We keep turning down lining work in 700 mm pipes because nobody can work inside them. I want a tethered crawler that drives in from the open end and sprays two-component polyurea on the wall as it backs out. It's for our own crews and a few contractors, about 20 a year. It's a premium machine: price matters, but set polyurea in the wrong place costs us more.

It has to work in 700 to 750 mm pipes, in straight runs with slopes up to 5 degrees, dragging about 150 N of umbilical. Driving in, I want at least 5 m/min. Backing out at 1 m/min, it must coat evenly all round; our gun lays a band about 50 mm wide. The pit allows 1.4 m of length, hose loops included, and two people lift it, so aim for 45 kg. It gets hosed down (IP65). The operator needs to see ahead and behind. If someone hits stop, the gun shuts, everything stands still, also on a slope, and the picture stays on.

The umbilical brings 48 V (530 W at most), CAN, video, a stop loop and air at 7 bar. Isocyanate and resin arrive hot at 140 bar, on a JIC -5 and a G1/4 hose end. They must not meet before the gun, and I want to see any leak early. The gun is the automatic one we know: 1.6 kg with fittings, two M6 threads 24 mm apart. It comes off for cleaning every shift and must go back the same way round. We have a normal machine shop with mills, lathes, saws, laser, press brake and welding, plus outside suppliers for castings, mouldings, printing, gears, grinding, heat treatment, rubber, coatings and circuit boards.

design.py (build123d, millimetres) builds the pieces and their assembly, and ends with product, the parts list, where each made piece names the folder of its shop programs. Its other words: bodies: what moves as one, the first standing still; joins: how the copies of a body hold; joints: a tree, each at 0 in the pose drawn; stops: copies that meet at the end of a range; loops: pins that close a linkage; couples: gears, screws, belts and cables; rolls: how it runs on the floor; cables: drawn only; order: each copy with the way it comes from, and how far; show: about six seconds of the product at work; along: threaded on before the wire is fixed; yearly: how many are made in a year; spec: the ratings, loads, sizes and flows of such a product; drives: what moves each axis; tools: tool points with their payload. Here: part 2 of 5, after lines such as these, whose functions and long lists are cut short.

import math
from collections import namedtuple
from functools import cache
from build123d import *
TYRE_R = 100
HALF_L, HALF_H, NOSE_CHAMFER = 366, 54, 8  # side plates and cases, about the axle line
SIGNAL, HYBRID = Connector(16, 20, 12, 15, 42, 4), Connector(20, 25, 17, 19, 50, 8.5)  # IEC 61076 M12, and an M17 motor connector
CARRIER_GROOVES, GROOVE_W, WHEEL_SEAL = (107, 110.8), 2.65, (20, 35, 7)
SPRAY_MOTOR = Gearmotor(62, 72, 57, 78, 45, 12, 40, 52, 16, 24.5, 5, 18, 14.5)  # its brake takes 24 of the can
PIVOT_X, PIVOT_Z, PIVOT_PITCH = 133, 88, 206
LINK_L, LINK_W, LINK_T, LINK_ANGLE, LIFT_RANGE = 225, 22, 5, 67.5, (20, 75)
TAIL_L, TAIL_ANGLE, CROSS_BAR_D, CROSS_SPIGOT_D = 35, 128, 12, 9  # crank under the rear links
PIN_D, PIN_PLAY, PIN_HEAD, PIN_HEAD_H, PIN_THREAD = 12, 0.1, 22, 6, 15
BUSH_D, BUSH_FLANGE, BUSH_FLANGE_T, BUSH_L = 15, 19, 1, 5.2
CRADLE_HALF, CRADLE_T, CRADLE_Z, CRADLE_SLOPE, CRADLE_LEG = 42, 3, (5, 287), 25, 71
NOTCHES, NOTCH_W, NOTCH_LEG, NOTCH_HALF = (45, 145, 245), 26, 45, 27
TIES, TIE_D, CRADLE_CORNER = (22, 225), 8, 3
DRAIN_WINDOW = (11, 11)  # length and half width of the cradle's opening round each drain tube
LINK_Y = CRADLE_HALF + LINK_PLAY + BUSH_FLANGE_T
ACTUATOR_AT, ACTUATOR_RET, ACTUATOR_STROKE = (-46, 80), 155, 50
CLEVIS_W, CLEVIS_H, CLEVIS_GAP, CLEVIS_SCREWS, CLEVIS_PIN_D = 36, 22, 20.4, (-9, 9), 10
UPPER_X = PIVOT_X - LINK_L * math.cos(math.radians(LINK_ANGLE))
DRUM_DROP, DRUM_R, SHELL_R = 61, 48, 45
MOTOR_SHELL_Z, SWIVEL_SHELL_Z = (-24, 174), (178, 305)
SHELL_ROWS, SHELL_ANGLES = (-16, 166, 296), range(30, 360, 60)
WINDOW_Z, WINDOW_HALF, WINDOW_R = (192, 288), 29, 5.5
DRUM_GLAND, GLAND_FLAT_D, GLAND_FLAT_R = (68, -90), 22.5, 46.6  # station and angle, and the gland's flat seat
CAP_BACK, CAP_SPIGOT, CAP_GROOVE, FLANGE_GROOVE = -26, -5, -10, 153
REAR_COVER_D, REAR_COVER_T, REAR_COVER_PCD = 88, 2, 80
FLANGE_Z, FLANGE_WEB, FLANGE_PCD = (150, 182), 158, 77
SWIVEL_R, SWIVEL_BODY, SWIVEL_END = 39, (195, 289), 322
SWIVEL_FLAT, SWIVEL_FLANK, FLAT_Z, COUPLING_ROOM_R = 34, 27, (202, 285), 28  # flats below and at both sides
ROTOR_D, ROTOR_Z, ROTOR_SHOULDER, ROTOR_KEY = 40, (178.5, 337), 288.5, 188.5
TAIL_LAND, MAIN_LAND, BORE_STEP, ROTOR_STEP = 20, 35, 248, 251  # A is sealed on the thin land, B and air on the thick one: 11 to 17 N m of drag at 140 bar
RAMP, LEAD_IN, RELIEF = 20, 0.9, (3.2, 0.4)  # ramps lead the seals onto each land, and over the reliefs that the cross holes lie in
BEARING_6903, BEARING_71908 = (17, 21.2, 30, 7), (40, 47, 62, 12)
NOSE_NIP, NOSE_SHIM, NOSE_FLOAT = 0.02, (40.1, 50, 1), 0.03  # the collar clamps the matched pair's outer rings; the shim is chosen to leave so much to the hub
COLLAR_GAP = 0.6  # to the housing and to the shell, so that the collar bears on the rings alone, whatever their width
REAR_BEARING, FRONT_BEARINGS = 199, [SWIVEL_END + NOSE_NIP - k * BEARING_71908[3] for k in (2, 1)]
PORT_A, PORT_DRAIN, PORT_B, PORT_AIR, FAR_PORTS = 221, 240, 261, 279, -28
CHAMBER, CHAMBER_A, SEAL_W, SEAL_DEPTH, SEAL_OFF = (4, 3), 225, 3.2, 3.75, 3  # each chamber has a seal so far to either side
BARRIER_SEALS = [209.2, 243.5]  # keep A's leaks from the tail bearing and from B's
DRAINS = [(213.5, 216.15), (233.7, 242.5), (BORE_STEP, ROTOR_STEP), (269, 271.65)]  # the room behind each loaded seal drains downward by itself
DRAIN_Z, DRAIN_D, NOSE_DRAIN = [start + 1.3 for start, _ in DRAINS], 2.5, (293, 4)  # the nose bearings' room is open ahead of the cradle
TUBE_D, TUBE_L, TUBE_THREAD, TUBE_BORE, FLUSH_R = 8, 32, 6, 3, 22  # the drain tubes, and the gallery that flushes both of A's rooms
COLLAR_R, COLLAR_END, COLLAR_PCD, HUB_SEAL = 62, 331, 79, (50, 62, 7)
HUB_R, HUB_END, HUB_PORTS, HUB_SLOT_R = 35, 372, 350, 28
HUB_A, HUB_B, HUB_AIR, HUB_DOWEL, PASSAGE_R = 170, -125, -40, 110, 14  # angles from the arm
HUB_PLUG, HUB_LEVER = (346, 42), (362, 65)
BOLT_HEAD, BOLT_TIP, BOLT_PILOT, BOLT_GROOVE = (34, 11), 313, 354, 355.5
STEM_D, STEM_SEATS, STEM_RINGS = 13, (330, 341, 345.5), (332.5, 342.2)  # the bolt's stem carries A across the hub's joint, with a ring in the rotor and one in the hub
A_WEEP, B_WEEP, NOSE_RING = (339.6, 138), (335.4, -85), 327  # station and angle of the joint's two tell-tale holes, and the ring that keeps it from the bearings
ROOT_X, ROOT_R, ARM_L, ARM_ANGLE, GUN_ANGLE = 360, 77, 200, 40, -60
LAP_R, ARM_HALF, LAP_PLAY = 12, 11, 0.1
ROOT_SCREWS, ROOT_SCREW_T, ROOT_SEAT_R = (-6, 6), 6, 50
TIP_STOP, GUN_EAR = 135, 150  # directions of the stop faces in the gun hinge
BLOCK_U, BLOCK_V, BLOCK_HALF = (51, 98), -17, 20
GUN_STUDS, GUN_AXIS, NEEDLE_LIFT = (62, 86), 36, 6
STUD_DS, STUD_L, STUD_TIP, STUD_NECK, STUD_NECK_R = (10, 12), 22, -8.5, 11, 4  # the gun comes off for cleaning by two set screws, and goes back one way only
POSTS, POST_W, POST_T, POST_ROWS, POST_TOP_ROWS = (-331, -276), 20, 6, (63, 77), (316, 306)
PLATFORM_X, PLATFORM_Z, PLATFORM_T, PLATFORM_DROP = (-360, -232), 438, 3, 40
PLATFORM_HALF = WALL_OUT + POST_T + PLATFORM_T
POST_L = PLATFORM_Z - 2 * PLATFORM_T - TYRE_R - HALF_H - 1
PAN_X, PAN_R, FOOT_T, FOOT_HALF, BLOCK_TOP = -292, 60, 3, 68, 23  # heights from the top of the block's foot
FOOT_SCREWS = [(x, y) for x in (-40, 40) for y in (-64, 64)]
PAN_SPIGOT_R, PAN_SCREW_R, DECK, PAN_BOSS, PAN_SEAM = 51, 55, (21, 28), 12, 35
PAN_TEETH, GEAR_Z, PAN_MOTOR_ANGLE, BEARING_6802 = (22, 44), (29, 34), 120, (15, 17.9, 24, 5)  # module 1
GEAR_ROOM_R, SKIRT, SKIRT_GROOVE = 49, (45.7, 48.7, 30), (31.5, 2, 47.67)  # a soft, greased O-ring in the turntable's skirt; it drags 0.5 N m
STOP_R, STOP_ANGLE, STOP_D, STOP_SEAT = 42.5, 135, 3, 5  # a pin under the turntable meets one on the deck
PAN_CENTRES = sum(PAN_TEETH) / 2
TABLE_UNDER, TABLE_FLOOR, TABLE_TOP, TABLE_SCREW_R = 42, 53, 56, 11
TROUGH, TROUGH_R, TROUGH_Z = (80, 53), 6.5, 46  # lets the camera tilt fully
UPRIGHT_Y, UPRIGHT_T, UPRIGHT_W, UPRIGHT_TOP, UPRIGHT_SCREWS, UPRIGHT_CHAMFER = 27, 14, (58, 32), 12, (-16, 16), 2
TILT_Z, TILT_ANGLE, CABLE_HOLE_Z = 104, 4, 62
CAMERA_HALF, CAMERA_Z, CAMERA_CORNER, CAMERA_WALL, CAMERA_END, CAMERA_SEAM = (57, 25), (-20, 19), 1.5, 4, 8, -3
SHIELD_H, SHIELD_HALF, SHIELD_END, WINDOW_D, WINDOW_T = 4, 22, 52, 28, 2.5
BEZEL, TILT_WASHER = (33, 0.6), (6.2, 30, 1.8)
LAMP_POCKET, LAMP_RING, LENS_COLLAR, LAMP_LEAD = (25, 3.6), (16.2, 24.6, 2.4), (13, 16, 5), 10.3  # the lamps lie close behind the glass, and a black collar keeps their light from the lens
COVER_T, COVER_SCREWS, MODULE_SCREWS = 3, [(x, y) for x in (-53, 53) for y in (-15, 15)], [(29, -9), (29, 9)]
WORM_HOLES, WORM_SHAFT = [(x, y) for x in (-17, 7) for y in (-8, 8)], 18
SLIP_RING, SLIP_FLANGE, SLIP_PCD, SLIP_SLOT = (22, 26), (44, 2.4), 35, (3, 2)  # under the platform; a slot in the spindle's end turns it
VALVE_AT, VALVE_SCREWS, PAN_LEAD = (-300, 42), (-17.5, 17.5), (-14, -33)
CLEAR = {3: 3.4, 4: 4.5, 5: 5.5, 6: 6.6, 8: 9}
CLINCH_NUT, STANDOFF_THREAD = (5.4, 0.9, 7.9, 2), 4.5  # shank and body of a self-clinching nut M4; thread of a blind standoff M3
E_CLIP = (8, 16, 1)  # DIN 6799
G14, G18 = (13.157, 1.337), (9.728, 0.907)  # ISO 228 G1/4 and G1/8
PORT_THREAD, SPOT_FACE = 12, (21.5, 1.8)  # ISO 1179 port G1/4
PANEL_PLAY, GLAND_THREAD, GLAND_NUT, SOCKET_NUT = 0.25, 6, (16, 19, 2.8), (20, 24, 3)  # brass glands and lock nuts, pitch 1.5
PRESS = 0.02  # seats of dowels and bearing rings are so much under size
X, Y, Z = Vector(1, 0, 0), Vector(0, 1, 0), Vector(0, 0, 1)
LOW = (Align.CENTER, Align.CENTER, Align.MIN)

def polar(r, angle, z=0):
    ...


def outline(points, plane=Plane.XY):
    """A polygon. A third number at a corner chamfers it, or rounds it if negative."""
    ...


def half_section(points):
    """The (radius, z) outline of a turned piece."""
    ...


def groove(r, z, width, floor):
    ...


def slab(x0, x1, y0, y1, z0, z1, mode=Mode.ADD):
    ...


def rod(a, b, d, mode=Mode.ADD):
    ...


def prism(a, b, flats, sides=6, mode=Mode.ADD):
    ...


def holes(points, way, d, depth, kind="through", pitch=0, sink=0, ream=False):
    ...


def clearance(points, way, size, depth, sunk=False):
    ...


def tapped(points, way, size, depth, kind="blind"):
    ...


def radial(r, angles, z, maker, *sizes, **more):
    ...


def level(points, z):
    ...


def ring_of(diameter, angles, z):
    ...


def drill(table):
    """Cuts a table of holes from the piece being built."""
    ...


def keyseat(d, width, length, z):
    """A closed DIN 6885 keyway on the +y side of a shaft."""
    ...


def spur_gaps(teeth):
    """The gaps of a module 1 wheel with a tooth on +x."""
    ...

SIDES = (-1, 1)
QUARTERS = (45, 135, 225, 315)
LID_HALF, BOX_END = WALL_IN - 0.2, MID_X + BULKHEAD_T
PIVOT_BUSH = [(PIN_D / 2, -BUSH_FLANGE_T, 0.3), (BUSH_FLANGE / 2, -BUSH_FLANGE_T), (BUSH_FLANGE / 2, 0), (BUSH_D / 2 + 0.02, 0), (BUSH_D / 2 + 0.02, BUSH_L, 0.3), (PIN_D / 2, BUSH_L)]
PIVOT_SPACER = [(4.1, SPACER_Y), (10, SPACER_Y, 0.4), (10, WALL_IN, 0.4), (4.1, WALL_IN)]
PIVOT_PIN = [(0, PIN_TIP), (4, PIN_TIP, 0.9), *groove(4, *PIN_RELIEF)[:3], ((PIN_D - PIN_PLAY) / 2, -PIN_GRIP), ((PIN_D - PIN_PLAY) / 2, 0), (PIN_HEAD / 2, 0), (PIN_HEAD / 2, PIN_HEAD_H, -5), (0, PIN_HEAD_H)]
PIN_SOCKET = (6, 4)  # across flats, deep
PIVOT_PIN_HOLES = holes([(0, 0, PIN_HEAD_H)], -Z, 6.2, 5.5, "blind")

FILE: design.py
def make_pivot_bush():
    with BuildPart() as bush:
        revolve(half_section(PIVOT_BUSH), Axis.Z)
    return bush.part


def make_pivot_spacer():
    with BuildPart() as spacer:
        revolve(half_section(PIVOT_SPACER), Axis.Z)
    return spacer.part


def make_pivot_pin():
    with BuildPart() as pin:
        revolve(half_section(PIVOT_PIN), Axis.Z)
        drill(PIVOT_PIN_HOLES)
        prism((0, 0, PIN_HEAD_H - PIN_SOCKET[1]), (0, 0, PIN_HEAD_H), PIN_SOCKET[0], mode=Mode.SUBTRACT)
    return pin.part


def bar_section(end):
    """The half section of a bar that is the same at both ends."""
    return [(p[0], -p[1], *p[2:]) for p in end[::-1]] + end


def end_threads(half, size, depth):
    return [h for s in SIDES for h in tapped([(0, 0, s * half)], -s * Z, size, depth)]


TIE_HALF = CRADLE_HALF - CRADLE_T
CROSS_HALF, CROSS_SPIGOT_R = LINK_Y + LINK_T - 0.3, CROSS_SPIGOT_D / 2 - 0.015
CROSS_BAR = bar_section([(CROSS_BAR_D / 2, LINK_Y), (CROSS_SPIGOT_R, LINK_Y), (CROSS_SPIGOT_R, CROSS_HALF, 0.3), (0, CROSS_HALF)])
CROSS_BAR_HOLES = end_threads(CROSS_HALF, 6, 16)
CRADLE_TIE, CRADLE_TIE_HOLES = bar_section([(TIE_D / 2, TIE_HALF, 0.3), (0, TIE_HALF)]), end_threads(TIE_HALF, 4, 9)


def make_cross_bar():
    with BuildPart() as bar:
        revolve(half_section(CROSS_BAR), Axis.Z)
        drill(CROSS_BAR_HOLES)
    return bar.part


def make_cradle_tie():
    with BuildPart() as bar:
        revolve(half_section(CRADLE_TIE), Axis.Z)
        drill(CRADLE_TIE_HOLES)
    return bar.part


CLEVIS_BACK = BOX_END - ACTUATOR_AT[0]
CLEVIS_HOLES = tapped([(CLEVIS_BACK, 0, z) for z in CLEVIS_SCREWS], X, 6, 11.6) + holes([(0, 0, CLEVIS_W / 2)], -Z, CLEVIS_PIN_D, CLEVIS_W, ream=True)
CLEVIS_THROAT = -11


def make_clevis():
    with BuildPart() as clevis:
        with BuildSketch():
            Circle(CLEVIS_H / 2)
            Rectangle(-CLEVIS_BACK, CLEVIS_H, align=(Align.MAX, Align.CENTER))
        extrude(amount=CLEVIS_W / 2, both=True)
        slab(CLEVIS_THROAT, CLEVIS_H, -CLEVIS_H, CLEVIS_H, -CLEVIS_GAP / 2, CLEVIS_GAP / 2, Mode.SUBTRACT)
        drill(CLEVIS_HOLES)
    return clevis.part


CLEVIS_PIN_R, CLIP_GROOVE = CLEVIS_PIN_D / 2 - 0.025, (CLEVIS_W / 2 + 0.2, 1.1, E_CLIP[0] / 2)
CLEVIS_PIN = bar_section([*groove(CLEVIS_PIN_R, *CLIP_GROOVE), (CLEVIS_PIN_R, CLEVIS_W / 2 + 3.5, 0.5), (0, CLEVIS_W / 2 + 3.5)])


def make_clevis_pin():  # slides out once the tray is off, to change the actuator
    with BuildPart() as pin:
        revolve(half_section(CLEVIS_PIN), Axis.Z)
    return pin.part


# The cradle and everything on it: z along the drum, x up, y toward the right side
SLOPE = math.radians(CRADLE_SLOPE)
CRADLE_PIVOTS = [UPPER_X + k * PIVOT_PITCH for k in (0, 1)]


def web(y, under=0):
    """Height of the cradle's V at y, on its top face or so far under it."""
    return abs(y) * math.tan(SLOPE) - (DRUM_R + under) / math.cos(SLOPE)


NOTCH_EDGE = Vector(web(NOTCH_HALF), NOTCH_HALF)
NOTCH_NORMAL = Vector(-math.cos(SLOPE), math.sin(SLOPE))
CRADLE_HOLES = [h for s in SIDES for d, places in ((8.4, CRADLE_PIVOTS), (CLEAR[4], TIES)) for h in holes([(-DRUM_DROP, s * CRADLE_HALF, z) for z in places], -s * Y, d, CRADLE_T)]


def make_cradle():
    r, inner = CRADLE_T, CRADLE_HALF - CRADLE_T
    half = [(web(CRADLE_HALF), CRADLE_HALF, -2 * r), (-CRADLE_LEG, CRADLE_HALF), (-CRADLE_LEG, inner), (web(inner, r), inner, -r)]
    section = [(web(0), 0, -r), *half, (web(0, r), 0, -2 * r), *[(p[0], -p[1], *p[2:]) for p in half[::-1]]]
    a, b = NOTCH_EDGE - NOTCH_NORMAL * 12, NOTCH_EDGE + NOTCH_NORMAL * 4
    notch = [(a.X, a.Y), (b.X, b.Y), (-NOTCH_LEG, inner - 1), (-NOTCH_LEG, CRADLE_HALF + 1), (a.X, CRADLE_HALF + 1)]
    end = [Vector(web(DRAIN_WINDOW[1]), DRAIN_WINDOW[1]) + NOTCH_NORMAL * k for k in (-1, 4 * r)]
    opening = [(p.X, s * p.Y) for s in SIDES for p in end[::s]]
    with BuildPart() as cradle:
        extrude(outline(section, Plane.XY.offset(CRADLE_Z[0])), CRADLE_Z[1] - CRADLE_Z[0], dir=Z)
        fillet(cradle.edges().filter_by(Axis.Y).group_by(Axis.X)[0], CRADLE_CORNER)
        for z in DRAIN_Z:
            extrude(outline(opening, Plane.XY.offset(z)), DRAIN_WINDOW[0] / 2, both=True, mode=Mode.SUBTRACT)
        for z in NOTCHES:
            for s in SIDES:
                extrude(outline([(x, s * y) for x, y in notch], Plane.XY.offset(z)), NOTCH_W / 2, both=True, mode=Mode.SUBTRACT)
        drill(CRADLE_HOLES)
    return cradle.part


# ================================================================ Spray drum
SPIGOT_R, RING_FLOOR_R = SHELL_R - 0.03, SHELL_R - 1.6


def shell_section(z0, z1):
    return [(SHELL_R, z0, 0.6), (DRUM_R, z0, 0.5), (DRUM_R, z1, 0.5), (SHELL_R, z1, 0.6)]


def shell_holes(z):
    return radial(DRUM_R, SHELL_ANGLES, z, holes, CLEAR[4], 4, sink=9.5)


def shell_threads(z):
    return radial(SPIGOT_R, SHELL_ANGLES, z, tapped, 4, 6.6)


MOTOR_SHELL_HOLES = shell_holes(SHELL_ROWS[0]) + shell_holes(SHELL_ROWS[1]) + radial(DRUM_R, DRUM_GLAND[1:], DRUM_GLAND[0], holes, GLAND_NUT[0] + PANEL_PLAY, 4)
SWIVEL_SHELL_HOLES = shell_holes(SHELL_ROWS[2]) + [h for z in (*DRAIN_Z, NOSE_DRAIN[0]) for h in radial(DRUM_R, [180], z, holes, TUBE_D + 1, 4)]


def make_motor_shell():
    with BuildPart() as shell:
        revolve(half_section(shell_section(*MOTOR_SHELL_Z)), Axis.Z)
        rod(polar(GLAND_FLAT_R, *DRUM_GLAND[::-1]), polar(DRUM_R + 1, *DRUM_GLAND[::-1]), GLAND_FLAT_D, Mode.SUBTRACT)
        drill(MOTOR_SHELL_HOLES)
    return shell.part


def window():
    with BuildSketch(Plane(origin=(DRUM_R, 0, sum(WINDOW_Z) / 2), x_dir=Z, z_dir=X)) as opening:
        RectangleRounded(WINDOW_Z[1] - WINDOW_Z[0], 2 * WINDOW_HALF, WINDOW_R)
    return opening.sketch


def make_swivel_shell():
    with BuildPart() as shell:
        revolve(half_section(shell_section(*SWIVEL_SHELL_Z)), Axis.Z)
        extrude(window(), -DRUM_R / 2, mode=Mode.SUBTRACT)
        drill(SWIVEL_SHELL_HOLES)
    return shell.part


CAP_BORE_R, REAR_COVER_Z, REAR_COVER_ANGLES = 34, CAP_BACK - REAR_COVER_T, range(0, 360, 60)
REAR_CAP = [(CAP_BORE_R, CAP_BACK, 0.5), (DRUM_R - 2, CAP_BACK, 1), (DRUM_R - 2, MOTOR_SHELL_Z[0]), (SPIGOT_R, MOTOR_SHELL_Z[0]), *groove(SPIGOT_R, CAP_GROOVE, GROOVE_W, RING_FLOOR_R), (SPIGOT_R, CAP_SPIGOT, 0.6), (CAP_BORE_R, CAP_SPIGOT, 0.5)]
REAR_CAP_HOLES = shell_threads(SHELL_ROWS[0]) + tapped(ring_of(REAR_COVER_PCD, REAR_COVER_ANGLES, CAP_BACK), Z, 3, 7.5)
REAR_COVER_SCREWS = clearance(ring_of(REAR_COVER_PCD, REAR_COVER_ANGLES, 0), Z, 3, REAR_COVER_T)


def make_rear_cap():
    with BuildPart() as cap:
        revolve(half_section(REAR_CAP), Axis.Z)
        drill(REAR_CAP_HOLES)
    return cap.part


def make_rear_cover():
    with BuildPart() as cover:
        Cylinder(REAR_COVER_D / 2, REAR_COVER_T, align=LOW)
        drill(REAR_COVER_SCREWS + holes([(0, 0, 0)], Z, GLAND_NUT[0] + PANEL_PLAY, REAR_COVER_T))
    return cover.part


FLANGE_PILOT_R = 33
MOTOR_FLANGE = [(SPRAY_MOTOR.boss / 2, FLANGE_Z[0], 0.5), (SPIGOT_R, FLANGE_Z[0], 0.6), *groove(SPIGOT_R, FLANGE_GROOVE, GROOVE_W, RING_FLOOR_R), (SPIGOT_R, MOTOR_SHELL_Z[1]), (DRUM_R, MOTOR_SHELL_Z[1], 0.5), (DRUM_R, SWIVEL_SHELL_Z[0], 0.5),
                (SPIGOT_R, SWIVEL_SHELL_Z[0]), (SPIGOT_R, FLANGE_Z[1], 0.6), (FLANGE_PILOT_R, FLANGE_Z[1], 0.5), (FLANGE_PILOT_R, FLANGE_WEB), (SPRAY_MOTOR.boss / 2, FLANGE_WEB)]
FLANGE_BOLTS = clearance(ring_of(FLANGE_PCD, QUARTERS, FLANGE_Z[0]), Z, 5, FLANGE_Z[1] - FLANGE_Z[0])
SPRAY_MOTOR_SCREWS = clearance(ring_of(SPRAY_MOTOR.pcd, QUARTERS, FLANGE_WEB), -Z, 5, FLANGE_WEB - FLANGE_Z[0])
MOTOR_FLANGE_HOLES = FLANGE_BOLTS + SPRAY_MOTOR_SCREWS + shell_threads(SHELL_ROWS[1])


def make_motor_flange():
    with BuildPart() as flange:
        revolve(half_section(MOTOR_FLANGE), Axis.Z)
        drill(MOTOR_FLANGE_HOLES)
    return flange.part


def seals_beside(*ports):
    return [z for at in ports for z in (at - SEAL_OFF - SEAL_W, at + SEAL_OFF)]


def bore_grooves(land, seals, ports, drains, drain_depth):
    """Start, width and floor of the grooves round one land."""
    chambers = [(z - CHAMBER[0] / 2, CHAMBER[0], land / 2 + CHAMBER[1]) for z in ports]
    return sorted([(z, SEAL_W, land / 2 + SEAL_DEPTH) for z in seals] + chambers + [(z0, z1 - z0, land / 2 + drain_depth) for z0, z1 in drains])


TAIL_SEALS, MAIN_SEALS = seals_beside(CHAMBER_A) + BARRIER_SEALS, seals_beside(PORT_B, PORT_AIR)
TAIL_GROOVES, MAIN_GROOVES = bore_grooves(TAIL_LAND, TAIL_SEALS, [CHAMBER_A], DRAINS[:2], CHAMBER[1]), bore_grooves(MAIN_LAND, MAIN_SEALS, [PORT_B, PORT_AIR], DRAINS[3:], 1)
TAIL_BORE_R, MAIN_BORE_R, SWIVEL_START = TAIL_LAND / 2 + 0.1, MAIN_LAND / 2 + 0.1, FLANGE_Z[1] - 3
TAIL_SEAT_R, NOSE_SEAT_R = (BEARING_6903[2] - PRESS) / 2, BEARING_71908[2] / 2 + 0.01  # 62 H7
TAIL_SHOULDER, SWIVEL_NOSE = REAR_BEARING + BEARING_6903[3], SWIVEL_END - COLLAR_GAP
SWIVEL_HOUSING = [(COUPLING_ROOM_R, SWIVEL_START, 0.5), (COUPLING_ROOM_R, REAR_BEARING), (TAIL_SEAT_R, REAR_BEARING, 0.5), (TAIL_SEAT_R, TAIL_SHOULDER), (13.5, TAIL_SHOULDER), (13.5, TAIL_SHOULDER + 0.6), (TAIL_BORE_R, TAIL_SHOULDER + 0.6, 0.3),
                  *[p for sizes in TAIL_GROOVES for p in groove(TAIL_BORE_R, *sizes)], (TAIL_BORE_R, BORE_STEP, 0.3), (MAIN_BORE_R, BORE_STEP),
                  *[p for sizes in MAIN_GROOVES for p in groove(MAIN_BORE_R, *sizes)], (MAIN_BORE_R, ROTOR_SHOULDER - 0.5, 0.5),
                  (28.5, ROTOR_SHOULDER - 0.5), (28.5, FRONT_BEARINGS[0]), (NOSE_SEAT_R, FRONT_BEARINGS[0]), (NOSE_SEAT_R, SWIVEL_NOSE, 0.5),
                  (SPIGOT_R, SWIVEL_NOSE, 0.6), (SPIGOT_R, SWIVEL_BODY[1]), (SWIVEL_R, SWIVEL_BODY[1]), (SWIVEL_R, SWIVEL_BODY[0]), (SPIGOT_R, SWIVEL_BODY[0]), (SPIGOT_R, FLANGE_Z[1], 0.6),
                  (FLANGE_PILOT_R - 0.02, FLANGE_Z[1]), (FLANGE_PILOT_R - 0.02, SWIVEL_START, 0.5)]
COLLAR_ANGLES = range(0, 360, 60)


def port(r, angle, z, thread, bore, to, ahead=0):
    """A radial port for a small taper thread, and the drilling under it, down to radius `to`; a drilling ahead of its middle starts on a flat floor."""
    return radial(r, [angle], z + ahead, holes, bore, r - to, "blind") + radial(r, [angle], z, tapped, thread, 8.5, "flat" if ahead else "blind")


def sealed_port(r, angle, z, bore, to, ahead=0):
    """An ISO 1179 port G1/4, threaded left-hand for A so that no other hose end fits: its spot face, its thread, and the drilling under it, so far ahead of its middle, down to radius `to`."""
    face = r - SPOT_FACE[1]
    return radial(r, [angle], z, holes, *SPOT_FACE, "flat") + radial(face, [angle], z + ahead, holes, bore, face - to, "blind") + radial(face, [angle], z, tapped, G14, PORT_THREAD, "flat")


TAIL_CHAMBER_R, MAIN_CHAMBER_R = TAIL_LAND / 2 + CHAMBER[1] - 1, MAIN_LAND / 2 + CHAMBER[1] - 1
SWIVEL_PORTS = [sealed_port(SWIVEL_R, 0, PORT_A, 3.5, TAIL_CHAMBER_R, CHAMBER_A - PORT_A), sealed_port(SWIVEL_R, 0, PORT_B, 3.5, MAIN_CHAMBER_R)]
DRAIN_THREADS = [h for z in DRAIN_Z for h in radial(SWIVEL_FLAT, [180], z, tapped, 6, TUBE_THREAD + 1.5)]
DRAIN_HOLES = ([h for z, to in zip(DRAIN_Z, [TAIL_CHAMBER_R] * 2 + [MAIN_LAND / 2 - 0.5] * 2) for h in radial(SWIVEL_FLAT, [180], z, holes, DRAIN_D, SWIVEL_FLAT - to, "blind")]
               + DRAIN_THREADS + radial(SPIGOT_R, [180], NOSE_DRAIN[0], holes, NOSE_DRAIN[1], SPIGOT_R - 27, "blind"))
GALLERY_MOUTH = polar(FLUSH_R, FAR_PORTS, REAR_BEARING)
GALLERY_THREADS = tapped([GALLERY_MOUTH], Z, 5, 7) + radial(SWIVEL_R, [FAR_PORTS], DRAIN_Z[0], tapped, 5, 7)  # shut by set screws
GALLERY_HOLES = holes([GALLERY_MOUTH], Z, 4, PORT_DRAIN - REAR_BEARING, "blind") + radial(SWIVEL_R, [FAR_PORTS], DRAIN_Z[0], holes, DRAIN_D, SWIVEL_R - TAIL_CHAMBER_R, "blind") + GALLERY_THREADS
SWIVEL_HOUSING_HOLES = (port(SWIVEL_R, FAR_PORTS, PORT_DRAIN, G18, 3.5, TAIL_CHAMBER_R) + port(SWIVEL_R, FAR_PORTS, PORT_AIR, G18, 3.5, MAIN_CHAMBER_R) + shell_threads(SHELL_ROWS[2])
                        + tapped(ring_of(FLANGE_PCD, QUARTERS, FLANGE_Z[1]), Z, 5, 9.5) + tapped(ring_of(COLLAR_PCD, COLLAR_ANGLES, SWIVEL_NOSE), -Z, 4, 9))


def make_swivel_housing():
    with BuildPart() as housing:
        revolve(half_section(SWIVEL_HOUSING), Axis.Z)
        slab(-SWIVEL_R - 1, -SWIVEL_FLAT, -SWIVEL_R, SWIVEL_R, *FLAT_Z, Mode.SUBTRACT)
        for s in SIDES:
            slab(-SWIVEL_R, SWIVEL_R, s * SWIVEL_FLANK, s * (SWIVEL_R + 1), *FLAT_Z, Mode.SUBTRACT)
        for table in (*SWIVEL_PORTS, DRAIN_HOLES + SWIVEL_HOUSING_HOLES, GALLERY_HOLES):
            drill(table)
    return housing.part


TUBE_RELIEF, TUBE_SOCKET = (-1.5, 1.5, 2.35), (4, 4)
DRAIN_TUBE = [(0, -TUBE_THREAD), (3, -TUBE_THREAD, 0.6), *groove(3, *TUBE_RELIEF)[:3], (TUBE_D / 2, 0), (TUBE_D / 2, TUBE_L, 0.5), (0, TUBE_L)]
DRAIN_TUBE_HOLES = holes([(0, 0, -TUBE_THREAD)], Z, TUBE_BORE, TUBE_THREAD + TUBE_L - TUBE_SOCKET[1], "blind") + holes([(0, 0, TUBE_L)], -Z, 4.2, 5, "blind")


def make_drain_tube():  # leads one leak through shell and cradle, to drip in the open below the ties
    with BuildPart() as tube:
        revolve(half_section(DRAIN_TUBE), Axis.Z)
        drill(DRAIN_TUBE_HOLES)
        prism((0, 0, TUBE_L - TUBE_SOCKET[1]), (0, 0, TUBE_L), TUBE_SOCKET[0], mode=Mode.SUBTRACT)
    return tube.part


def ramp(rise):
    return rise / math.tan(math.radians(RAMP))


def relief(land, z, stock=0):
    (width, depth), r = RELIEF, land / 2
    flank = width / 2 + ramp(depth + stock)
    return [(r + stock, z - flank), (r - depth, z - width / 2), (r - depth, z + width / 2), (r + stock, z + flank)]


def seal_land(land, start, end, ports, stock):
    lead_in = [(land / 2 - LEAD_IN, start), (land / 2 + stock, start + ramp(LEAD_IN + stock))]
    return [*lead_in, *[p for z in ports for p in relief(land, z, stock)], (land / 2 + stock, end)]


LANDS = [(TAIL_LAND, TAIL_SHOULDER + 0.5, ROTOR_STEP, [CHAMBER_A]), (MAIN_LAND, ROTOR_STEP, ROTOR_SHOULDER, [PORT_B, PORT_AIR])]


def rotor_section(stock=0):
    """The rotor, with so much grinding stock on its seal lands and bearing seats."""
    stub, rear, front = SPRAY_MOTOR.shaft / 2 - 0.01, BEARING_6903[0] / 2 - 0.008 + stock, ROTOR_D / 2 + 0.005 + stock  # 17 g6 slides, 40 k5 is pressed
    return [(0, ROTOR_Z[0]), (stub, ROTOR_Z[0], 0.5), (stub, REAR_BEARING - 0.8), (rear, REAR_BEARING - 0.8, 0.3 + stock), (rear, LANDS[0][1]), *[p for land in LANDS for p in seal_land(*land, stock)],
            (23, ROTOR_SHOULDER), (23, FRONT_BEARINGS[0]), (front, FRONT_BEARINGS[0]), (front, ROTOR_Z[1], 0.6 + stock), (STEM_D / 2, ROTOR_Z[1], 0.6), (STEM_D / 2, STEM_SEATS[0]), (0, STEM_SEATS[0])]


def rotor_passage(angle, z, d):
    """Drilled from the nose, slanting inward so as to keep a wall under the land, and the cross hole that meets it."""
    mouth, end = polar(PASSAGE_R, angle, NOSE + 0.3), polar(PASSAGE_END_R, angle, z)
    return holes([mouth], (end - mouth).normalized(), d, (end - mouth).length + 1, "blind") + cross_hole(MAIN_LAND, angle, z, PASSAGE_END_R + 1)


def cross_hole(land, angle, z, to):
    r = land / 2 - RELIEF[1]
    return radial(r, [angle], z, holes, 3, r - to, "blind")

NOSE, BOLT_THREAD, BOLT_THREAD_END, PASSAGE_END_R = ROTOR_Z[1], (12, 1.5), BOLT_TIP - 3, 10.6
ROTOR_BORE = holes([(0, 0, NOSE)], -Z, 10.5, NOSE - CHAMBER_A + 3, "blind") + tapped([(0, 0, NOSE)], -Z, BOLT_THREAD, NOSE - BOLT_THREAD_END)
ROTOR_HOLES = (rotor_passage(HUB_B, PORT_B, 6.5) + rotor_passage(HUB_AIR, PORT_AIR, 5) + cross_hole(TAIL_LAND, HUB_A, CHAMBER_A, 4)
               + holes([polar(PASSAGE_R, HUB_DOWEL, NOSE)], -Z, 6 - PRESS, 9, "blind", ream=True))
ROTOR_KEYSEAT = (SPRAY_MOTOR.shaft, SPRAY_MOTOR.key, SPRAY_MOTOR.key_l, ROTOR_KEY)


def make_rotor():  # A runs in the middle, B and air beside it
    with BuildPart() as rotor:
        revolve(half_section(rotor_section()), Axis.Z)
        keyseat(*ROTOR_KEYSEAT)
        drill(ROTOR_BORE)
        drill(ROTOR_HOLES)
    return rotor.part


COLLAR_START, HUB_SEAL_Z = SWIVEL_SHELL_Z[1] + COLLAR_GAP, COLLAR_END - HUB_SEAL[2]
COLLAR = [(SHELL_R, COLLAR_START, 0.5), (COLLAR_R, COLLAR_START, 1.5), (COLLAR_R, COLLAR_END, 1.5), (HUB_SEAL[1] / 2, COLLAR_END, 0.5), (HUB_SEAL[1] / 2, HUB_SEAL_Z), (26, HUB_SEAL_Z), (26, SWIVEL_END), (SHELL_R, SWIVEL_END)]
COLLAR_HOLES = clearance(ring_of(COLLAR_PCD, COLLAR_ANGLES, COLLAR_END), -Z, 4, COLLAR_END - SWIVEL_END, sunk=True)


def make_collar():
    with BuildPart() as collar:
        revolve(half_section(COLLAR), Axis.Z)
        drill(COLLAR_HOLES)
    return collar.part


HUB_START, RING_SEAT, HUB_BORE_R, BOLT_PILOT_R, HUB_SEAT_W = COLLAR_END + 0.6, 1.15, STEM_D / 2, 8, 2 * LAP_R + 0.04
HUB_PILOT_R, NOSE_SHIM_Z = ROTOR_D / 2 + 0.025, FRONT_BEARINGS[1] + BEARING_71908[3]
BOLT_RING_GROOVE, NOSE_RING_GROOVE, WEEP_GROOVE = (BOLT_GROOVE, 2, BOLT_PILOT_R + 1.2), (NOSE_RING, 2, ROTOR_D / 2 + 1.2), (B_WEEP[0] - 1.3, 2.65, ROTOR_D / 2 + 1.5)
HUB_SKIRT = NOSE_SHIM_Z + NOSE_SHIM[2] + NOSE_FLOAT  # the hub seats on the rotor's nose, and its skirt stops the inner rings
HUB = [(HUB_PILOT_R, HUB_SKIRT, 0.5), (HUB_SEAL[0] / 2, HUB_SKIRT, 0.8), (HUB_SEAL[0] / 2, HUB_START), (HUB_R, HUB_START, 0.5), (HUB_R, HUB_END, 1.5), (BOLT_PILOT_R, HUB_END, 0.8),
       *groove(BOLT_PILOT_R, *BOLT_RING_GROOVE)[::-1], (BOLT_PILOT_R, STEM_SEATS[2]), (HUB_BORE_R, STEM_SEATS[2], 0.6), (HUB_BORE_R, STEM_SEATS[1], 0.3), (HUB_BORE_R + 0.75, STEM_SEATS[1]), (HUB_BORE_R + 0.75, NOSE),
       (HUB_PILOT_R, NOSE), *groove(HUB_PILOT_R, *WEEP_GROOVE)[::-1], *groove(HUB_PILOT_R, *NOSE_RING_GROOVE)[::-1]]
HUB_PASSAGES = [polar(PASSAGE_R, a, NOSE) for a in (HUB_B, HUB_AIR)]
HUB_FACE_HOLES = holes(HUB_PASSAGES, Z, 5, HUB_PORTS - NOSE + 1, "blind") + holes(HUB_PASSAGES, Z, 10, RING_SEAT, "flat") + holes([polar(PASSAGE_R, HUB_DOWEL, NOSE)], Z, 6, 8, "blind", ream=True)
HUB_ROOT_HOLES = tapped([(HUB_SLOT_R, ROOT_SCREW_T, ROOT_X + x) for x in ROOT_SCREWS], -X, 5, 10)
HUB_OUTLETS = {HUB_A: sealed_port(HUB_R, HUB_A, HUB_PORTS, 5, 5), HUB_B: sealed_port(HUB_R, HUB_B, HUB_PORTS, 4, PASSAGE_R)}
HUB_FLUSH_PORT = port(HUB_R, HUB_PLUG[1], HUB_PLUG[0], (8, 1), 3, 5, 1.5)
HUB_SIDE_HOLES = (port(HUB_R, HUB_AIR, HUB_PORTS, G18, 4, PASSAGE_R)
                  + [h for (z, angle), to in ((A_WEEP, HUB_BORE_R), (B_WEEP, HUB_PILOT_R)) for h in radial(HUB_R, [angle], z, holes, DRAIN_D, HUB_R - to, "blind")]
                  + radial(HUB_R, HUB_LEVER[1:], HUB_LEVER[0], tapped, 5, 14) + radial(HUB_R, HUB_LEVER[1:], HUB_LEVER[0], holes, 4.2, HUB_R - 7, "blind"))


def make_hub():
    with BuildPart() as hub:
        revolve(half_section(HUB), Axis.Z)
        slab(HUB_SLOT_R, HUB_R + 1, -HUB_SEAT_W / 2, HUB_SEAT_W / 2, SWIVEL_END, HUB_END, Mode.SUBTRACT)
        for table in (HUB_FACE_HOLES, *HUB_OUTLETS.values(), HUB_ROOT_HOLES + HUB_FLUSH_PORT + HUB_SIDE_HOLES):
            drill(table)
    return hub.part


BOLT_TOP, BOLT_SOCKET = HUB_END + BOLT_HEAD[1], (10, 6)
STEM_R, STEM_START = STEM_D / 2 - 0.03, STEM_SEATS[0] + 0.5
BOLT_NECK, STEM_GROOVES = (STEM_START - 2.65, 2.65, 4.9), [(z, 2, STEM_D / 2 - 1.2) for z in STEM_RINGS]
HUB_BOLT = [(0, BOLT_TIP), (6, BOLT_TIP, 1), *groove(6, *BOLT_NECK)[:3], (STEM_R, STEM_START, 0.5), *[p for sizes in STEM_GROOVES for p in groove(STEM_R, *sizes)], (STEM_R, BOLT_PILOT),
            (BOLT_PILOT_R - 0.04, BOLT_PILOT, 0.6), (BOLT_PILOT_R - 0.04, HUB_END), (BOLT_HEAD[0] / 2, HUB_END), (BOLT_HEAD[0] / 2, BOLT_TOP, -2), (0, BOLT_TOP)]
HUB_BOLT_HOLES = (holes([(0, 0, BOLT_TIP)], Z, 5, HUB_PORTS - BOLT_TIP + 1, "blind") + holes([(0, 0, BOLT_TOP)], -Z, 10.3, 8, "blind")
                  + holes([(STEM_R, 0, HUB_PORTS - 1)], -X, 3.5, 2 * STEM_R))


def make_hub_bolt():  # a banjo bolt: A leaves by its cross hole
    with BuildPart() as bolt:
        revolve(half_section(HUB_BOLT), Axis.Z)
        drill(HUB_BOLT_HOLES)
        prism((0, 0, BOLT_TOP - BOLT_SOCKET[1]), (0, 0, BOLT_TOP), BOLT_SOCKET[0], mode=Mode.SUBTRACT)
    return bolt.part


# ================================================================ Arm: each piece about its hinge, z along the hinge
ROOT_FOOT, ROOT_STEP = HUB_SLOT_R - ROOT_R, -LAP_R - 0.5
ROOT_BOLTS = [(x, ROOT_STEP, ROOT_SCREW_T) for x in ROOT_SCREWS]
HINGE_THREAD = tapped([(0, 0, 0)], -Z, 8, LAP_R, "through")
ROOT_BRACKET_HOLES = HINGE_THREAD + clearance(ROOT_BOLTS, -Y, 5, ROOT_STEP - ROOT_FOOT) + holes(ROOT_BOLTS, -Y, 9, ROOT_STEP - ROOT_SEAT_R + ROOT_R, "flat")


def make_root_bracket():  # its front and top faces stop the arm at 0 and 90 degrees
    with BuildPart() as bracket:
        extrude(outline([(-LAP_R, ROOT_FOOT), (LAP_R, ROOT_FOOT), (LAP_R, LAP_R, -LAP_R), (-LAP_R, LAP_R, -1)]), LAP_R, both=True)
        slab(-LAP_R, LAP_R, ROOT_STEP, LAP_R, 0, LAP_R, Mode.SUBTRACT)
        drill(ROOT_BRACKET_HOLES)
    return bracket.part


ARM_HOLES = holes([(0, 0, -ARM_HALF), (ARM_L, 0, -ARM_HALF)], Z, 8.4, 2 * ARM_HALF)


def make_arm():
    reach = LAP_R + LAP_PLAY
    with BuildPart() as arm:
        with BuildSketch():
            SlotCenterPoint((ARM_L / 2, 0), (ARM_L, 0), 2 * LAP_R)
        extrude(amount=ARM_HALF, both=True)
        with Locations(Location(), Location((ARM_L, 0, 0), (0, 0, TIP_STOP))):  # the half laps
            with Locations((reach, 0, 0)):
                Box(4 * LAP_R, 8 * LAP_R, ARM_HALF, align=(Align.MAX, Align.CENTER, Align.MAX), mode=Mode.SUBTRACT)
        drill(ARM_HOLES)
    return arm.part


GUN_SET_SCREWS = tapped([(u, LAP_R - STUD_NECK, -BLOCK_HALF) for u in GUN_STUDS], Z, 6, BLOCK_HALF - STUD_NECK_R, "through")
GUN_BRACKET_HOLES = HINGE_THREAD + [h for u, d in zip(GUN_STUDS, STUD_DS) for h in holes([(u, LAP_R, 0)], -Y, d + 0.2, STUD_L + 1, "blind")] + GUN_SET_SCREWS
STUD_RELIEF, STUD_GROOVE, STUD_SOCKET = (-1.5, 1.5, 2.3), (STUD_NECK - 3.2, 6.4, STUD_NECK_R), (5, 4)
GUN_STUD_HOLES = holes([(0, 0, STUD_L)], -Z, 5.2, 5, "blind")


def stud_section(d):
    return [(0, STUD_TIP), (3, STUD_TIP, 0.7), *groove(3, *STUD_RELIEF)[:3], (d / 2, 0), *groove(d / 2, *STUD_GROOVE), (d / 2, STUD_L, 0.8), (0, STUD_L)]


def gun_stud(d):
    with BuildPart() as pin:
        revolve(half_section(stud_section(d)), Axis.Z)
        drill(GUN_STUD_HOLES)
        prism((0, 0, STUD_L - STUD_SOCKET[1]), (0, 0, STUD_L), STUD_SOCKET[0], mode=Mode.SUBTRACT)
    return pin.part


def make_gun_stud():
    return gun_stud(STUD_DS[0])


def make_key_stud():
    return gun_stud(STUD_DS[1])


def make_gun_bracket():
    ear = polar(LAP_R / math.cos(math.radians(GUN_EAR - 90) / 2), (GUN_EAR + 90) / 2)
    with BuildPart() as bracket:
        with BuildSketch():
            Circle(LAP_R)
            Polygon((0, -LAP_R), (BLOCK_U[0], -LAP_R), (BLOCK_U[0], LAP_R), (ear.X, LAP_R), tuple(polar(LAP_R, GUN_EAR))[:2], align=None)
        extrude(amount=LAP_R, both=True)
        with Locations(Location((0, 0, 0), (0, 0, 180 - TIP_STOP))):  # the half lap
            with Locations((LAP_R + 1, 0, 0)):
                Box(4 * LAP_R, 8 * LAP_R, LAP_R, align=(Align.MAX, Align.CENTER, Align.MIN), mode=Mode.SUBTRACT)
        extrude(outline([(BLOCK_U[0], BLOCK_V, -1), (BLOCK_U[1], BLOCK_V, -1), (BLOCK_U[1], LAP_R, -1), (BLOCK_U[0], LAP_R)]), BLOCK_HALF, both=True)
        drill(GUN_BRACKET_HOLES)
    return bracket.part


# ================================================================ Camera mast
POST_HOLES = clearance([(0, y - HALF_H, POST_T) for y in POST_ROWS], -Z, 6, POST_T) + tapped([(0, y - HALF_H, POST_T) for y in POST_TOP_ROWS], -Z, 6, POST_T, "through")


def make_post():
    with BuildPart() as post:
        slab(-POST_W / 2, POST_W / 2, 0, POST_L, 0, POST_T)
        drill(POST_HOLES)
    return post.part


FLANGE_SCREWS = [(x - PAN_X, TYRE_R + y - PLATFORM_Z) for x, y in zip(POSTS, POST_TOP_ROWS)]
VALVE_FEET = [(VALVE_AT[0] - PAN_X + x, VALVE_AT[1]) for x in VALVE_SCREWS]
SLIP_SCREWS = ring_of(SLIP_PCD, (0, 120, 240), 0)
PLATFORM_DRILLED = holes(level(FOOT_SCREWS, 0), -Z, CLINCH_NUT[0], PLATFORM_T) + tapped(level(VALVE_FEET, 0) + SLIP_SCREWS, -Z, 3, PLATFORM_T, "through")
PLATFORM_HOLES, PLATFORM_CABLE_D, PLATFORM_CORNER = [(0, 0), PAN_LEAD], SIGNAL.grip + 1, 3  # the slip ring's rotor and the pan motor's plug pass through


def make_platform():
    t, inner = PLATFORM_T, PLATFORM_HALF - PLATFORM_T
    half = [(PLATFORM_HALF, 0, -2 * t), (PLATFORM_HALF, -PLATFORM_DROP), (inner, -PLATFORM_DROP), (inner, -t, -t)]
    with BuildPart() as platform:
        extrude(outline(half + [(-p[0], *p[1:]) for p in half[::-1]], Plane.YZ.offset(PLATFORM_X[0] - PAN_X)), PLATFORM_X[1] - PLATFORM_X[0], dir=X)
        fillet(platform.edges().filter_by(Axis.Y).group_by(Axis.Z)[0], PLATFORM_CORNER)
        drill([h for s in SIDES for h in clearance([(x, s * PLATFORM_HALF, z) for x, z in FLANGE_SCREWS], -s * Y, 6, t)])
        drill(PLATFORM_DRILLED + holes(level(PLATFORM_HOLES, 0), -Z, PLATFORM_CABLE_D, t))
    return platform.part


ADAPTER_BLOCK_HOLES = clearance(level(FOOT_SCREWS, 0), -Z, 4, FOOT_T) + tapped(ring_of(2 * PAN_SCREW_R, QUARTERS, BLOCK_TOP), -Z, 4, 10)


def make_adapter_block():
    with BuildPart() as block:
        with BuildSketch():
            RectangleRounded(2 * PAN_R, 2 * FOOT_HALF, 1.5)
        extrude(amount=-FOOT_T)
        with BuildSketch():
            RectangleRounded(2 * PAN_R, 2 * PAN_R, 1.5)
        extrude(amount=BLOCK_TOP)
        Cylinder(PAN_SPIGOT_R, 4 * BLOCK_TOP, mode=Mode.SUBTRACT)
        drill(ADAPTER_BLOCK_HOLES)
    return block.part


PAN_SEAT_R, PAN_BEARINGS = (BEARING_6802[2] - PRESS / 2) / 2, (PAN_BOSS, DECK[1] - BEARING_6802[3])
PAN_BASE = [(PAN_SEAT_R, PAN_BOSS, 0.3), (15, PAN_BOSS, 0.5), (15, DECK[0]), (PAN_SPIGOT_R - 0.04, DECK[0], 0.5), (PAN_SPIGOT_R - 0.04, BLOCK_TOP), (PAN_R, BLOCK_TOP, 0.5), (PAN_R, PAN_SEAM, 0.3), (GEAR_ROOM_R, PAN_SEAM, 0.8), (GEAR_ROOM_R, DECK[1]),
            (PAN_SEAT_R, DECK[1], 0.3), (PAN_SEAT_R, PAN_BEARINGS[1]), (10.8, PAN_BEARINGS[1]), (10.8, PAN_BOSS + BEARING_6802[3]), (PAN_SEAT_R, PAN_BOSS + BEARING_6802[3])]
PAN_MOTOR = Location((-PAN_CENTRES, 0, DECK[0]), (0, 0, PAN_MOTOR_ANGLE))
DECK_T = DECK[1] - DECK[0]
PAN_MOTOR_SCREWS = clearance([(PAN_MOTOR * Pos(x, y, DECK_T)).position for x, y in WORM_HOLES], -Z, 3, DECK_T, sunk=True)
PAN_BASE_SCREWS = clearance(ring_of(2 * PAN_SCREW_R, QUARTERS, PAN_SEAM), -Z, 4, PAN_SEAM - BLOCK_TOP, sunk=True)
DECK_STOP = holes([polar(-STOP_R, STOP_ANGLE, DECK[1])], -Z, STOP_D - PRESS, DECK_T, ream=True)
PAN_BASE_HOLES = PAN_MOTOR_SCREWS + PAN_BASE_SCREWS + holes([(-PAN_CENTRES, 0, DECK[1])], -Z, 9.5, DECK_T) + DECK_STOP


def make_pan_base():
    with BuildPart() as base:
        revolve(half_section(PAN_BASE), Axis.Z)
        drill(PAN_BASE_HOLES)
    return base.part


WHEEL_PHASE, TABLE_PILOT_R, TABLE_ANGLES = 180 / PAN_TEETH[1], 6, (0, 120, 240)
WHEEL_TIP_R, PINION_TIP_R, SPINDLE_R = PAN_TEETH[1] / 2 + 1, PAN_TEETH[0] / 2 + 1, BEARING_6802[0] / 2 + 0.003
SPINDLE_RELIEF, SPINDLE_END, SPINDLE_SLEEVE = (PAN_BOSS - 1.5, 2, 5.3), 4, 25
PAN_WHEEL = [(3, SPINDLE_END, 0.5), (6, SPINDLE_END, 0.7), *groove(6, *SPINDLE_RELIEF)[:3], (SPINDLE_R, PAN_BOSS + 0.5, 0.3), (SPINDLE_R, DECK[1]), (8.8, DECK[1]), (8.8, GEAR_Z[0]), (WHEEL_TIP_R, GEAR_Z[0]), (WHEEL_TIP_R, GEAR_Z[1]),
             (15, GEAR_Z[1]), (15, TABLE_UNDER, 0.3), (TABLE_PILOT_R - 0.02, TABLE_UNDER), (TABLE_PILOT_R - 0.02, TABLE_UNDER + 2, 0.3), (3, TABLE_UNDER + 2, 0.5)]
PAN_WHEEL_HOLES = tapped(ring_of(2 * TABLE_SCREW_R, [a - WHEEL_PHASE for a in TABLE_ANGLES], TABLE_UNDER), -Z, 3, 7.5)
PINION_HUB_R, PINION_SCREW_Z = 7, 36.7
PAN_PINION = [(3, GEAR_Z[0], 0.3), (PINION_TIP_R, GEAR_Z[0]), (PINION_TIP_R, GEAR_Z[1]), (PINION_HUB_R, GEAR_Z[1]), (PINION_HUB_R, 40, 0.3), (3, 40)]
PAN_PINION_HOLES = radial(PINION_HUB_R, [0], PINION_SCREW_Z, tapped, 3, 4.5, "through")


def make_pan_wheel():  # with its hollow spindle
    with BuildPart() as wheel:
        revolve(half_section(PAN_WHEEL), Axis.Z)
        extrude([Pos(0, 0, GEAR_Z[0]) * gap for gap in spur_gaps(PAN_TEETH[1])], GEAR_Z[1] - GEAR_Z[0], dir=Z, mode=Mode.SUBTRACT)
        slab(-SPINDLE_R, SPINDLE_R, -SLIP_SLOT[0] / 2, SLIP_SLOT[0] / 2, SPINDLE_END, SPINDLE_END + SLIP_SLOT[1], Mode.SUBTRACT)
        drill(PAN_WHEEL_HOLES)
    return wheel.part


PAN_SPACER = [(r / 2, z) for r, z in ((BEARING_6802[0] + 0.1, PAN_BOSS + BEARING_6802[3]), (17.5, PAN_BOSS + BEARING_6802[3]), (17.5, PAN_BEARINGS[1]), (BEARING_6802[0] + 0.1, PAN_BEARINGS[1]))]


def make_pan_spacer():  # the nut clamps the inner rings through it
    with BuildPart() as spacer:
        revolve(half_section(PAN_SPACER), Axis.Z)
    return spacer.part


def make_pan_pinion():
    with BuildPart() as pinion:
        revolve(half_section(PAN_PINION), Axis.Z)
        extrude([Pos(0, 0, GEAR_Z[0]) * gap for gap in spur_gaps(PAN_TEETH[0])], GEAR_Z[1] - GEAR_Z[0], dir=Z, mode=Mode.SUBTRACT)
        drill(PAN_PINION_HOLES)
    return pinion.part


TURNTABLE = [(TABLE_PILOT_R, TABLE_UNDER, 0.3), (SKIRT[0], TABLE_UNDER), (SKIRT[0], SKIRT[2], 0.3), (SKIRT[1], SKIRT[2], 0.5), *groove(SKIRT[1], *SKIRT_GROOVE), (SKIRT[1], PAN_SEAM + 0.4), (PAN_R, PAN_SEAM + 0.4, 0.3),
             (PAN_R, TABLE_TOP, -2), (PAN_R - 3, TABLE_TOP), (PAN_R - 5, TABLE_FLOOR), (TABLE_PILOT_R, TABLE_FLOOR)]
TABLE_SCREWS = clearance(ring_of(2 * TABLE_SCREW_R, TABLE_ANGLES, TROUGH_Z), -Z, 3, TROUGH_Z - TABLE_UNDER, sunk=True)
TABLE_STOP = holes([polar(STOP_R, STOP_ANGLE, TABLE_UNDER)], Z, STOP_D - PRESS, STOP_SEAT + 0.5, "blind", ream=True)
YOKE_SCREWS = clearance([(x, s * (UPRIGHT_Y + UPRIGHT_T / 2), TABLE_UNDER) for s in SIDES for x in UPRIGHT_SCREWS], Z, 4, TABLE_FLOOR - TABLE_UNDER, sunk=True)


def make_turntable():
    with BuildPart() as table:
        revolve(half_section(TURNTABLE), Axis.Z)
        with BuildSketch(Plane.XY.offset(TROUGH_Z)):
            RectangleRounded(*TROUGH, TROUGH_R)
        extrude(amount=TABLE_FLOOR - TROUGH_Z, mode=Mode.SUBTRACT)
        drill(TABLE_SCREWS + YOKE_SCREWS + TABLE_STOP)
    return table.part


UPRIGHT_FOOT = TABLE_FLOOR - TILT_Z
UPRIGHT_OUTLINE = [(-UPRIGHT_W[0] / 2, UPRIGHT_FOOT), (UPRIGHT_W[0] / 2, UPRIGHT_FOOT), (UPRIGHT_W[1] / 2, UPRIGHT_TOP, -7), (-UPRIGHT_W[1] / 2, UPRIGHT_TOP, -7)]
UPRIGHT_THREADS = tapped([(x, UPRIGHT_FOOT, UPRIGHT_T / 2) for x in UPRIGHT_SCREWS], Y, 4, 11)
TILT_SET_Z, TILT_SEAT, TRUNNION_D = 6, holes([(0, 0, 0)], Z, 6, 12.3, "flat"), 14
DRIVE_UPRIGHT_HOLES = UPRIGHT_THREADS + TILT_SEAT + tapped([(0, UPRIGHT_TOP, TILT_SET_Z)], -Y, 4, UPRIGHT_TOP - 2, "through")
IDLE_UPRIGHT_HOLES = UPRIGHT_THREADS + holes([(0, 0, 0)], Z, TRUNNION_D, UPRIGHT_T, ream=True) + holes([(0, CABLE_HOLE_Z - TILT_Z, 0)], Z, 9, UPRIGHT_T)


def upright(table):
    with BuildPart() as cheek:
        extrude(outline(UPRIGHT_OUTLINE), UPRIGHT_T, dir=Z)
        chamfer(cheek.edges().group_by(Axis.Z)[-1].sort_by(Axis.Y)[1:], UPRIGHT_CHAMFER)
        drill(table)
    return cheek.part


def make_drive_upright():
    return upright(DRIVE_UPRIGHT_HOLES)


def make_idle_upright():
    return upright(IDLE_UPRIGHT_HOLES)


JOURNAL_R, TRUNNION_GROOVE = (PIN_D - PIN_PLAY) / 2, (-4.6, 2, 4.8)  # an O-ring seals it in its bush
TRUNNION = [(3, -7.2, 0.5), (JOURNAL_R, -7.2, 0.4), *groove(JOURNAL_R, *TRUNNION_GROOVE), (JOURNAL_R, 0), (TRUNNION_D / 2 + 0.018, 0, 0.3), (TRUNNION_D / 2 + 0.018, UPRIGHT_T, 0.4), (3, UPRIGHT_T, 0.5)]


def make_trunnion():
    with BuildPart() as pin:
        revolve(half_section(TRUNNION), Axis.Z)
    return pin.part


TILT_WASHER_SECTION = [(d / 2, z) for d, z in ((TILT_WASHER[0], 0), (TILT_WASHER[1], 0), (TILT_WASHER[1], TILT_WASHER[2]), (TILT_WASHER[0], TILT_WASHER[2]))]


def make_tilt_washer():  # keeps the shaft's O-ring in its hole
    with BuildPart() as washer:
        revolve(half_section(TILT_WASHER_SECTION), Axis.Z)
    return washer.part


TILT_MOTOR_SCREWS = clearance([(x, -CAMERA_HALF[1], z) for x, z in WORM_HOLES], Y, 3, CAMERA_WALL, sunk=True)
CAMERA_SIDE_HOLES = TILT_MOTOR_SCREWS + holes([(0, -CAMERA_HALF[1], 0)], Y, 9.5, CAMERA_WALL) + holes([(0, CAMERA_HALF[1], 0)], -Y, BUSH_D, CAMERA_WALL, ream=True)
GLASS_SEAT = BEZEL[1] + WINDOW_T
LAMP_SEAT = GLASS_SEAT + LAMP_POCKET[1]
CAMERA_WINDOW = [h for sizes in ((LENS_COLLAR[0], CAMERA_END), (LAMP_POCKET[0], LAMP_SEAT, "flat"), (WINDOW_D + 0.2, GLASS_SEAT, "flat"), (*BEZEL, "flat")) for h in holes([(CAMERA_HALF[0], 0, 0)], -X, *sizes)]
LAMP_LEAD_HOLE = holes([(CAMERA_HALF[0] - LAMP_SEAT, LAMP_LEAD, 0)], -X, 3, CAMERA_END - LAMP_SEAT)
CAMERA_THREADS = tapped(level(COVER_SCREWS, CAMERA_Z[0]), Z, 3, 8.5)
CAMERA_ROOF, SHIELD_TOP = CAMERA_Z[1] - CAMERA_WALL, CAMERA_Z[1] + SHIELD_H
SEAM_SIZE, FLUTE_SIZE, SHIELD_CHAMFER = (0.8, 0.5), (12, 0.8), 2  # width and depth
FOAM_T, REBATE = 2, (2.2, 1.35)  # the gasket's seat, wide and deep


def camera_room(wider, z):
    with BuildSketch(Plane.XY.offset(z)) as room:
        RectangleRounded(2 * (CAMERA_HALF[0] - CAMERA_END + wider), 2 * (CAMERA_HALF[1] - CAMERA_WALL + wider), 5.5 + wider)
    return room.sketch


def make_camera_gasket():  # closed-cell foam
    with BuildPart() as gasket:
        extrude(camera_room(REBATE[0] - 0.1, 0), FOAM_T)
        extrude(camera_room(0, 0), FOAM_T, mode=Mode.SUBTRACT)
    return gasket.part


def make_camera_housing():
    (a, b), (low, high) = CAMERA_HALF, CAMERA_Z
    with BuildPart() as housing:
        with BuildSketch(Plane.XY.offset(low)):
            RectangleRounded(2 * a, 2 * b, CAMERA_CORNER)
        extrude(amount=high - low)
        extrude(outline([(-SHIELD_HALF, high), (SHIELD_HALF, high), (SHIELD_HALF, SHIELD_TOP, SHIELD_CHAMFER), (-SHIELD_HALF, SHIELD_TOP, SHIELD_CHAMFER)], Plane.YZ.offset(-a)), a + SHIELD_END, dir=X)
        slab(-a, a, -FLUTE_SIZE[0] / 2, FLUTE_SIZE[0] / 2, SHIELD_TOP - FLUTE_SIZE[1], SHIELD_TOP, Mode.SUBTRACT)
        for s in SIDES:
            slab(-a, a, s * b, s * (b - SEAM_SIZE[1]), CAMERA_SEAM, CAMERA_SEAM + SEAM_SIZE[0], Mode.SUBTRACT)
            slab(SHIELD_END - SEAM_SIZE[0], SHIELD_END, s * b, s * (b - SEAM_SIZE[1]), low, high, Mode.SUBTRACT)
        extrude(camera_room(0, low), CAMERA_ROOF - low, mode=Mode.SUBTRACT)
        extrude(camera_room(REBATE[0], low), REBATE[1], mode=Mode.SUBTRACT)
        drill(CAMERA_SIDE_HOLES + CAMERA_WINDOW + LAMP_LEAD_HOLE + CAMERA_THREADS)
    return housing.part


CAMERA_COVER_HOLES = clearance(level(COVER_SCREWS + MODULE_SCREWS, 0), Z, 3, COVER_T, sunk=True)


def make_camera_cover():
    with BuildPart() as cover:
        with BuildSketch():
            RectangleRounded(2 * CAMERA_HALF[0], 2 * CAMERA_HALF[1], 1.5)
        extrude(amount=COVER_T)
        drill(CAMERA_COVER_HOLES)
    return cover.part


# ================================================================ Bought: fasteners, bearings and seals
HEADS = {"ISO4762": {3: (5.5, 3, 2.5), 4: (7, 4, 3), 5: (8.5, 5, 4), 6: (10, 6, 5)},  # diameter, height, key
         "ISO7380": {3: (5.7, 1.65, 2), 4: (7.6, 2.2, 2.5), 5: (9.5, 2.75, 3), 6: (10.5, 3.3, 4), 8: (14, 4.4, 5)},
         "ISO10642": {3: (6.72, 1.86, 2), 4: (8.96, 2.48, 2.5), 6: (13.44, 3.72, 4)},
         "ISO4026": {3: (3, 2.5, 1.5), 4: (4, 3, 2), 5: (5, 3.5, 2.5), 6: (6, 4, 3), 8: (8, 5, 4)}}


@cache
def make_screw(name):
    standard, size = name.split(" M")
    d, length = map(int, size.split("x"))
    head, high, key = HEADS[standard][d]
    top = high if standard in ("ISO4762", "ISO7380") else 0
    shape = {"ISO4762": [(d / 2, 0), (head / 2, 0), (head / 2, high, d / 10)],
             "ISO7380": [(d / 2, 0), (head / 2, 0), (head / 2, 0.15 * high), (0.4 * head, 0.65 * high), (0.21 * head + 0.1, high)],
             "ISO10642": [(d / 2, -high), (head / 2, 0)], "ISO4026": [(d / 2, 0)]}[standard]
    with BuildPart() as screw:
        revolve(half_section([(0, -length), (d / 2, -length, 0.4), *shape, (0, top)]), Axis.Z)
        prism((0, 0, top - 0.6 * high), (0, 0, top), key, mode=Mode.SUBTRACT)
    return screw.part


@cache
def make_nut(d, flats, high, collar=0):
    with BuildPart() as nut:
        prism((0, 0, 0), (0, 0, high), flats)
        if collar:
            Cylinder(0.46 * flats, high + collar, align=LOW)
        Cylinder(d / 2, 3 * high + 2 * collar, mode=Mode.SUBTRACT)
    return nut.part


@cache
def make_ring(bore, outside, high):
    with BuildPart() as ring:
        revolve(half_section([(bore / 2, 0), (outside / 2, 0), (outside / 2, high), (bore / 2, high)]), Axis.Z)
    return ring.part


@cache
def make_dowel(d, length):
    with BuildPart() as pin:
        revolve(half_section([(0, 0), (d / 2, 0, d / 10), (d / 2, length, d / 10), (0, length)]), Axis.Z)
    return pin.part


def make_clinch_nut():
    shank, deep, body, high = CLINCH_NUT
    with BuildPart() as nut:
        revolve(half_section([(2, -deep), (shank / 2, -deep), (shank / 2, 0), (body / 2, 0), (body / 2, high), (2, high)]), Axis.Z)
    return nut.part


def make_e_clip():
    bore, outside, thick = E_CLIP
    with BuildPart() as clip:
        with BuildSketch():
            Circle(outside / 2)
            Circle(bore / 2, mode=Mode.SUBTRACT)
            Rectangle(outside, 0.85 * bore, align=(Align.MIN, Align.CENTER), mode=Mode.SUBTRACT)
        extrude(amount=thick)
    return clip.part


@cache
def make_key(width, length):
    with BuildPart() as key:
        with BuildSketch():
            SlotOverall(length, width)
        extrude(amount=width)
    return key.part


@cache
def make_o_ring(bore, cord):
    with BuildPart() as ring:
        Torus((bore + cord) / 2, cord / 2)
    return ring.part


def make_inner_ring(bearing):
    return make_ring(bearing[0], bearing[1], bearing[3])


@cache
def make_outer_ring(bearing):
    inner, outer, wide = bearing[1] / 2 + 0.05, bearing[2] / 2, bearing[3]
    lip = (inner + outer) / 2
    with BuildPart() as ring:
        revolve(half_section([(inner, 0.3), (lip, 0.3), (lip, 0), (outer, 0), (outer, wide), (lip, wide), (lip, wide - 0.3), (inner, wide - 0.3)]), Axis.Z)
    return ring.part
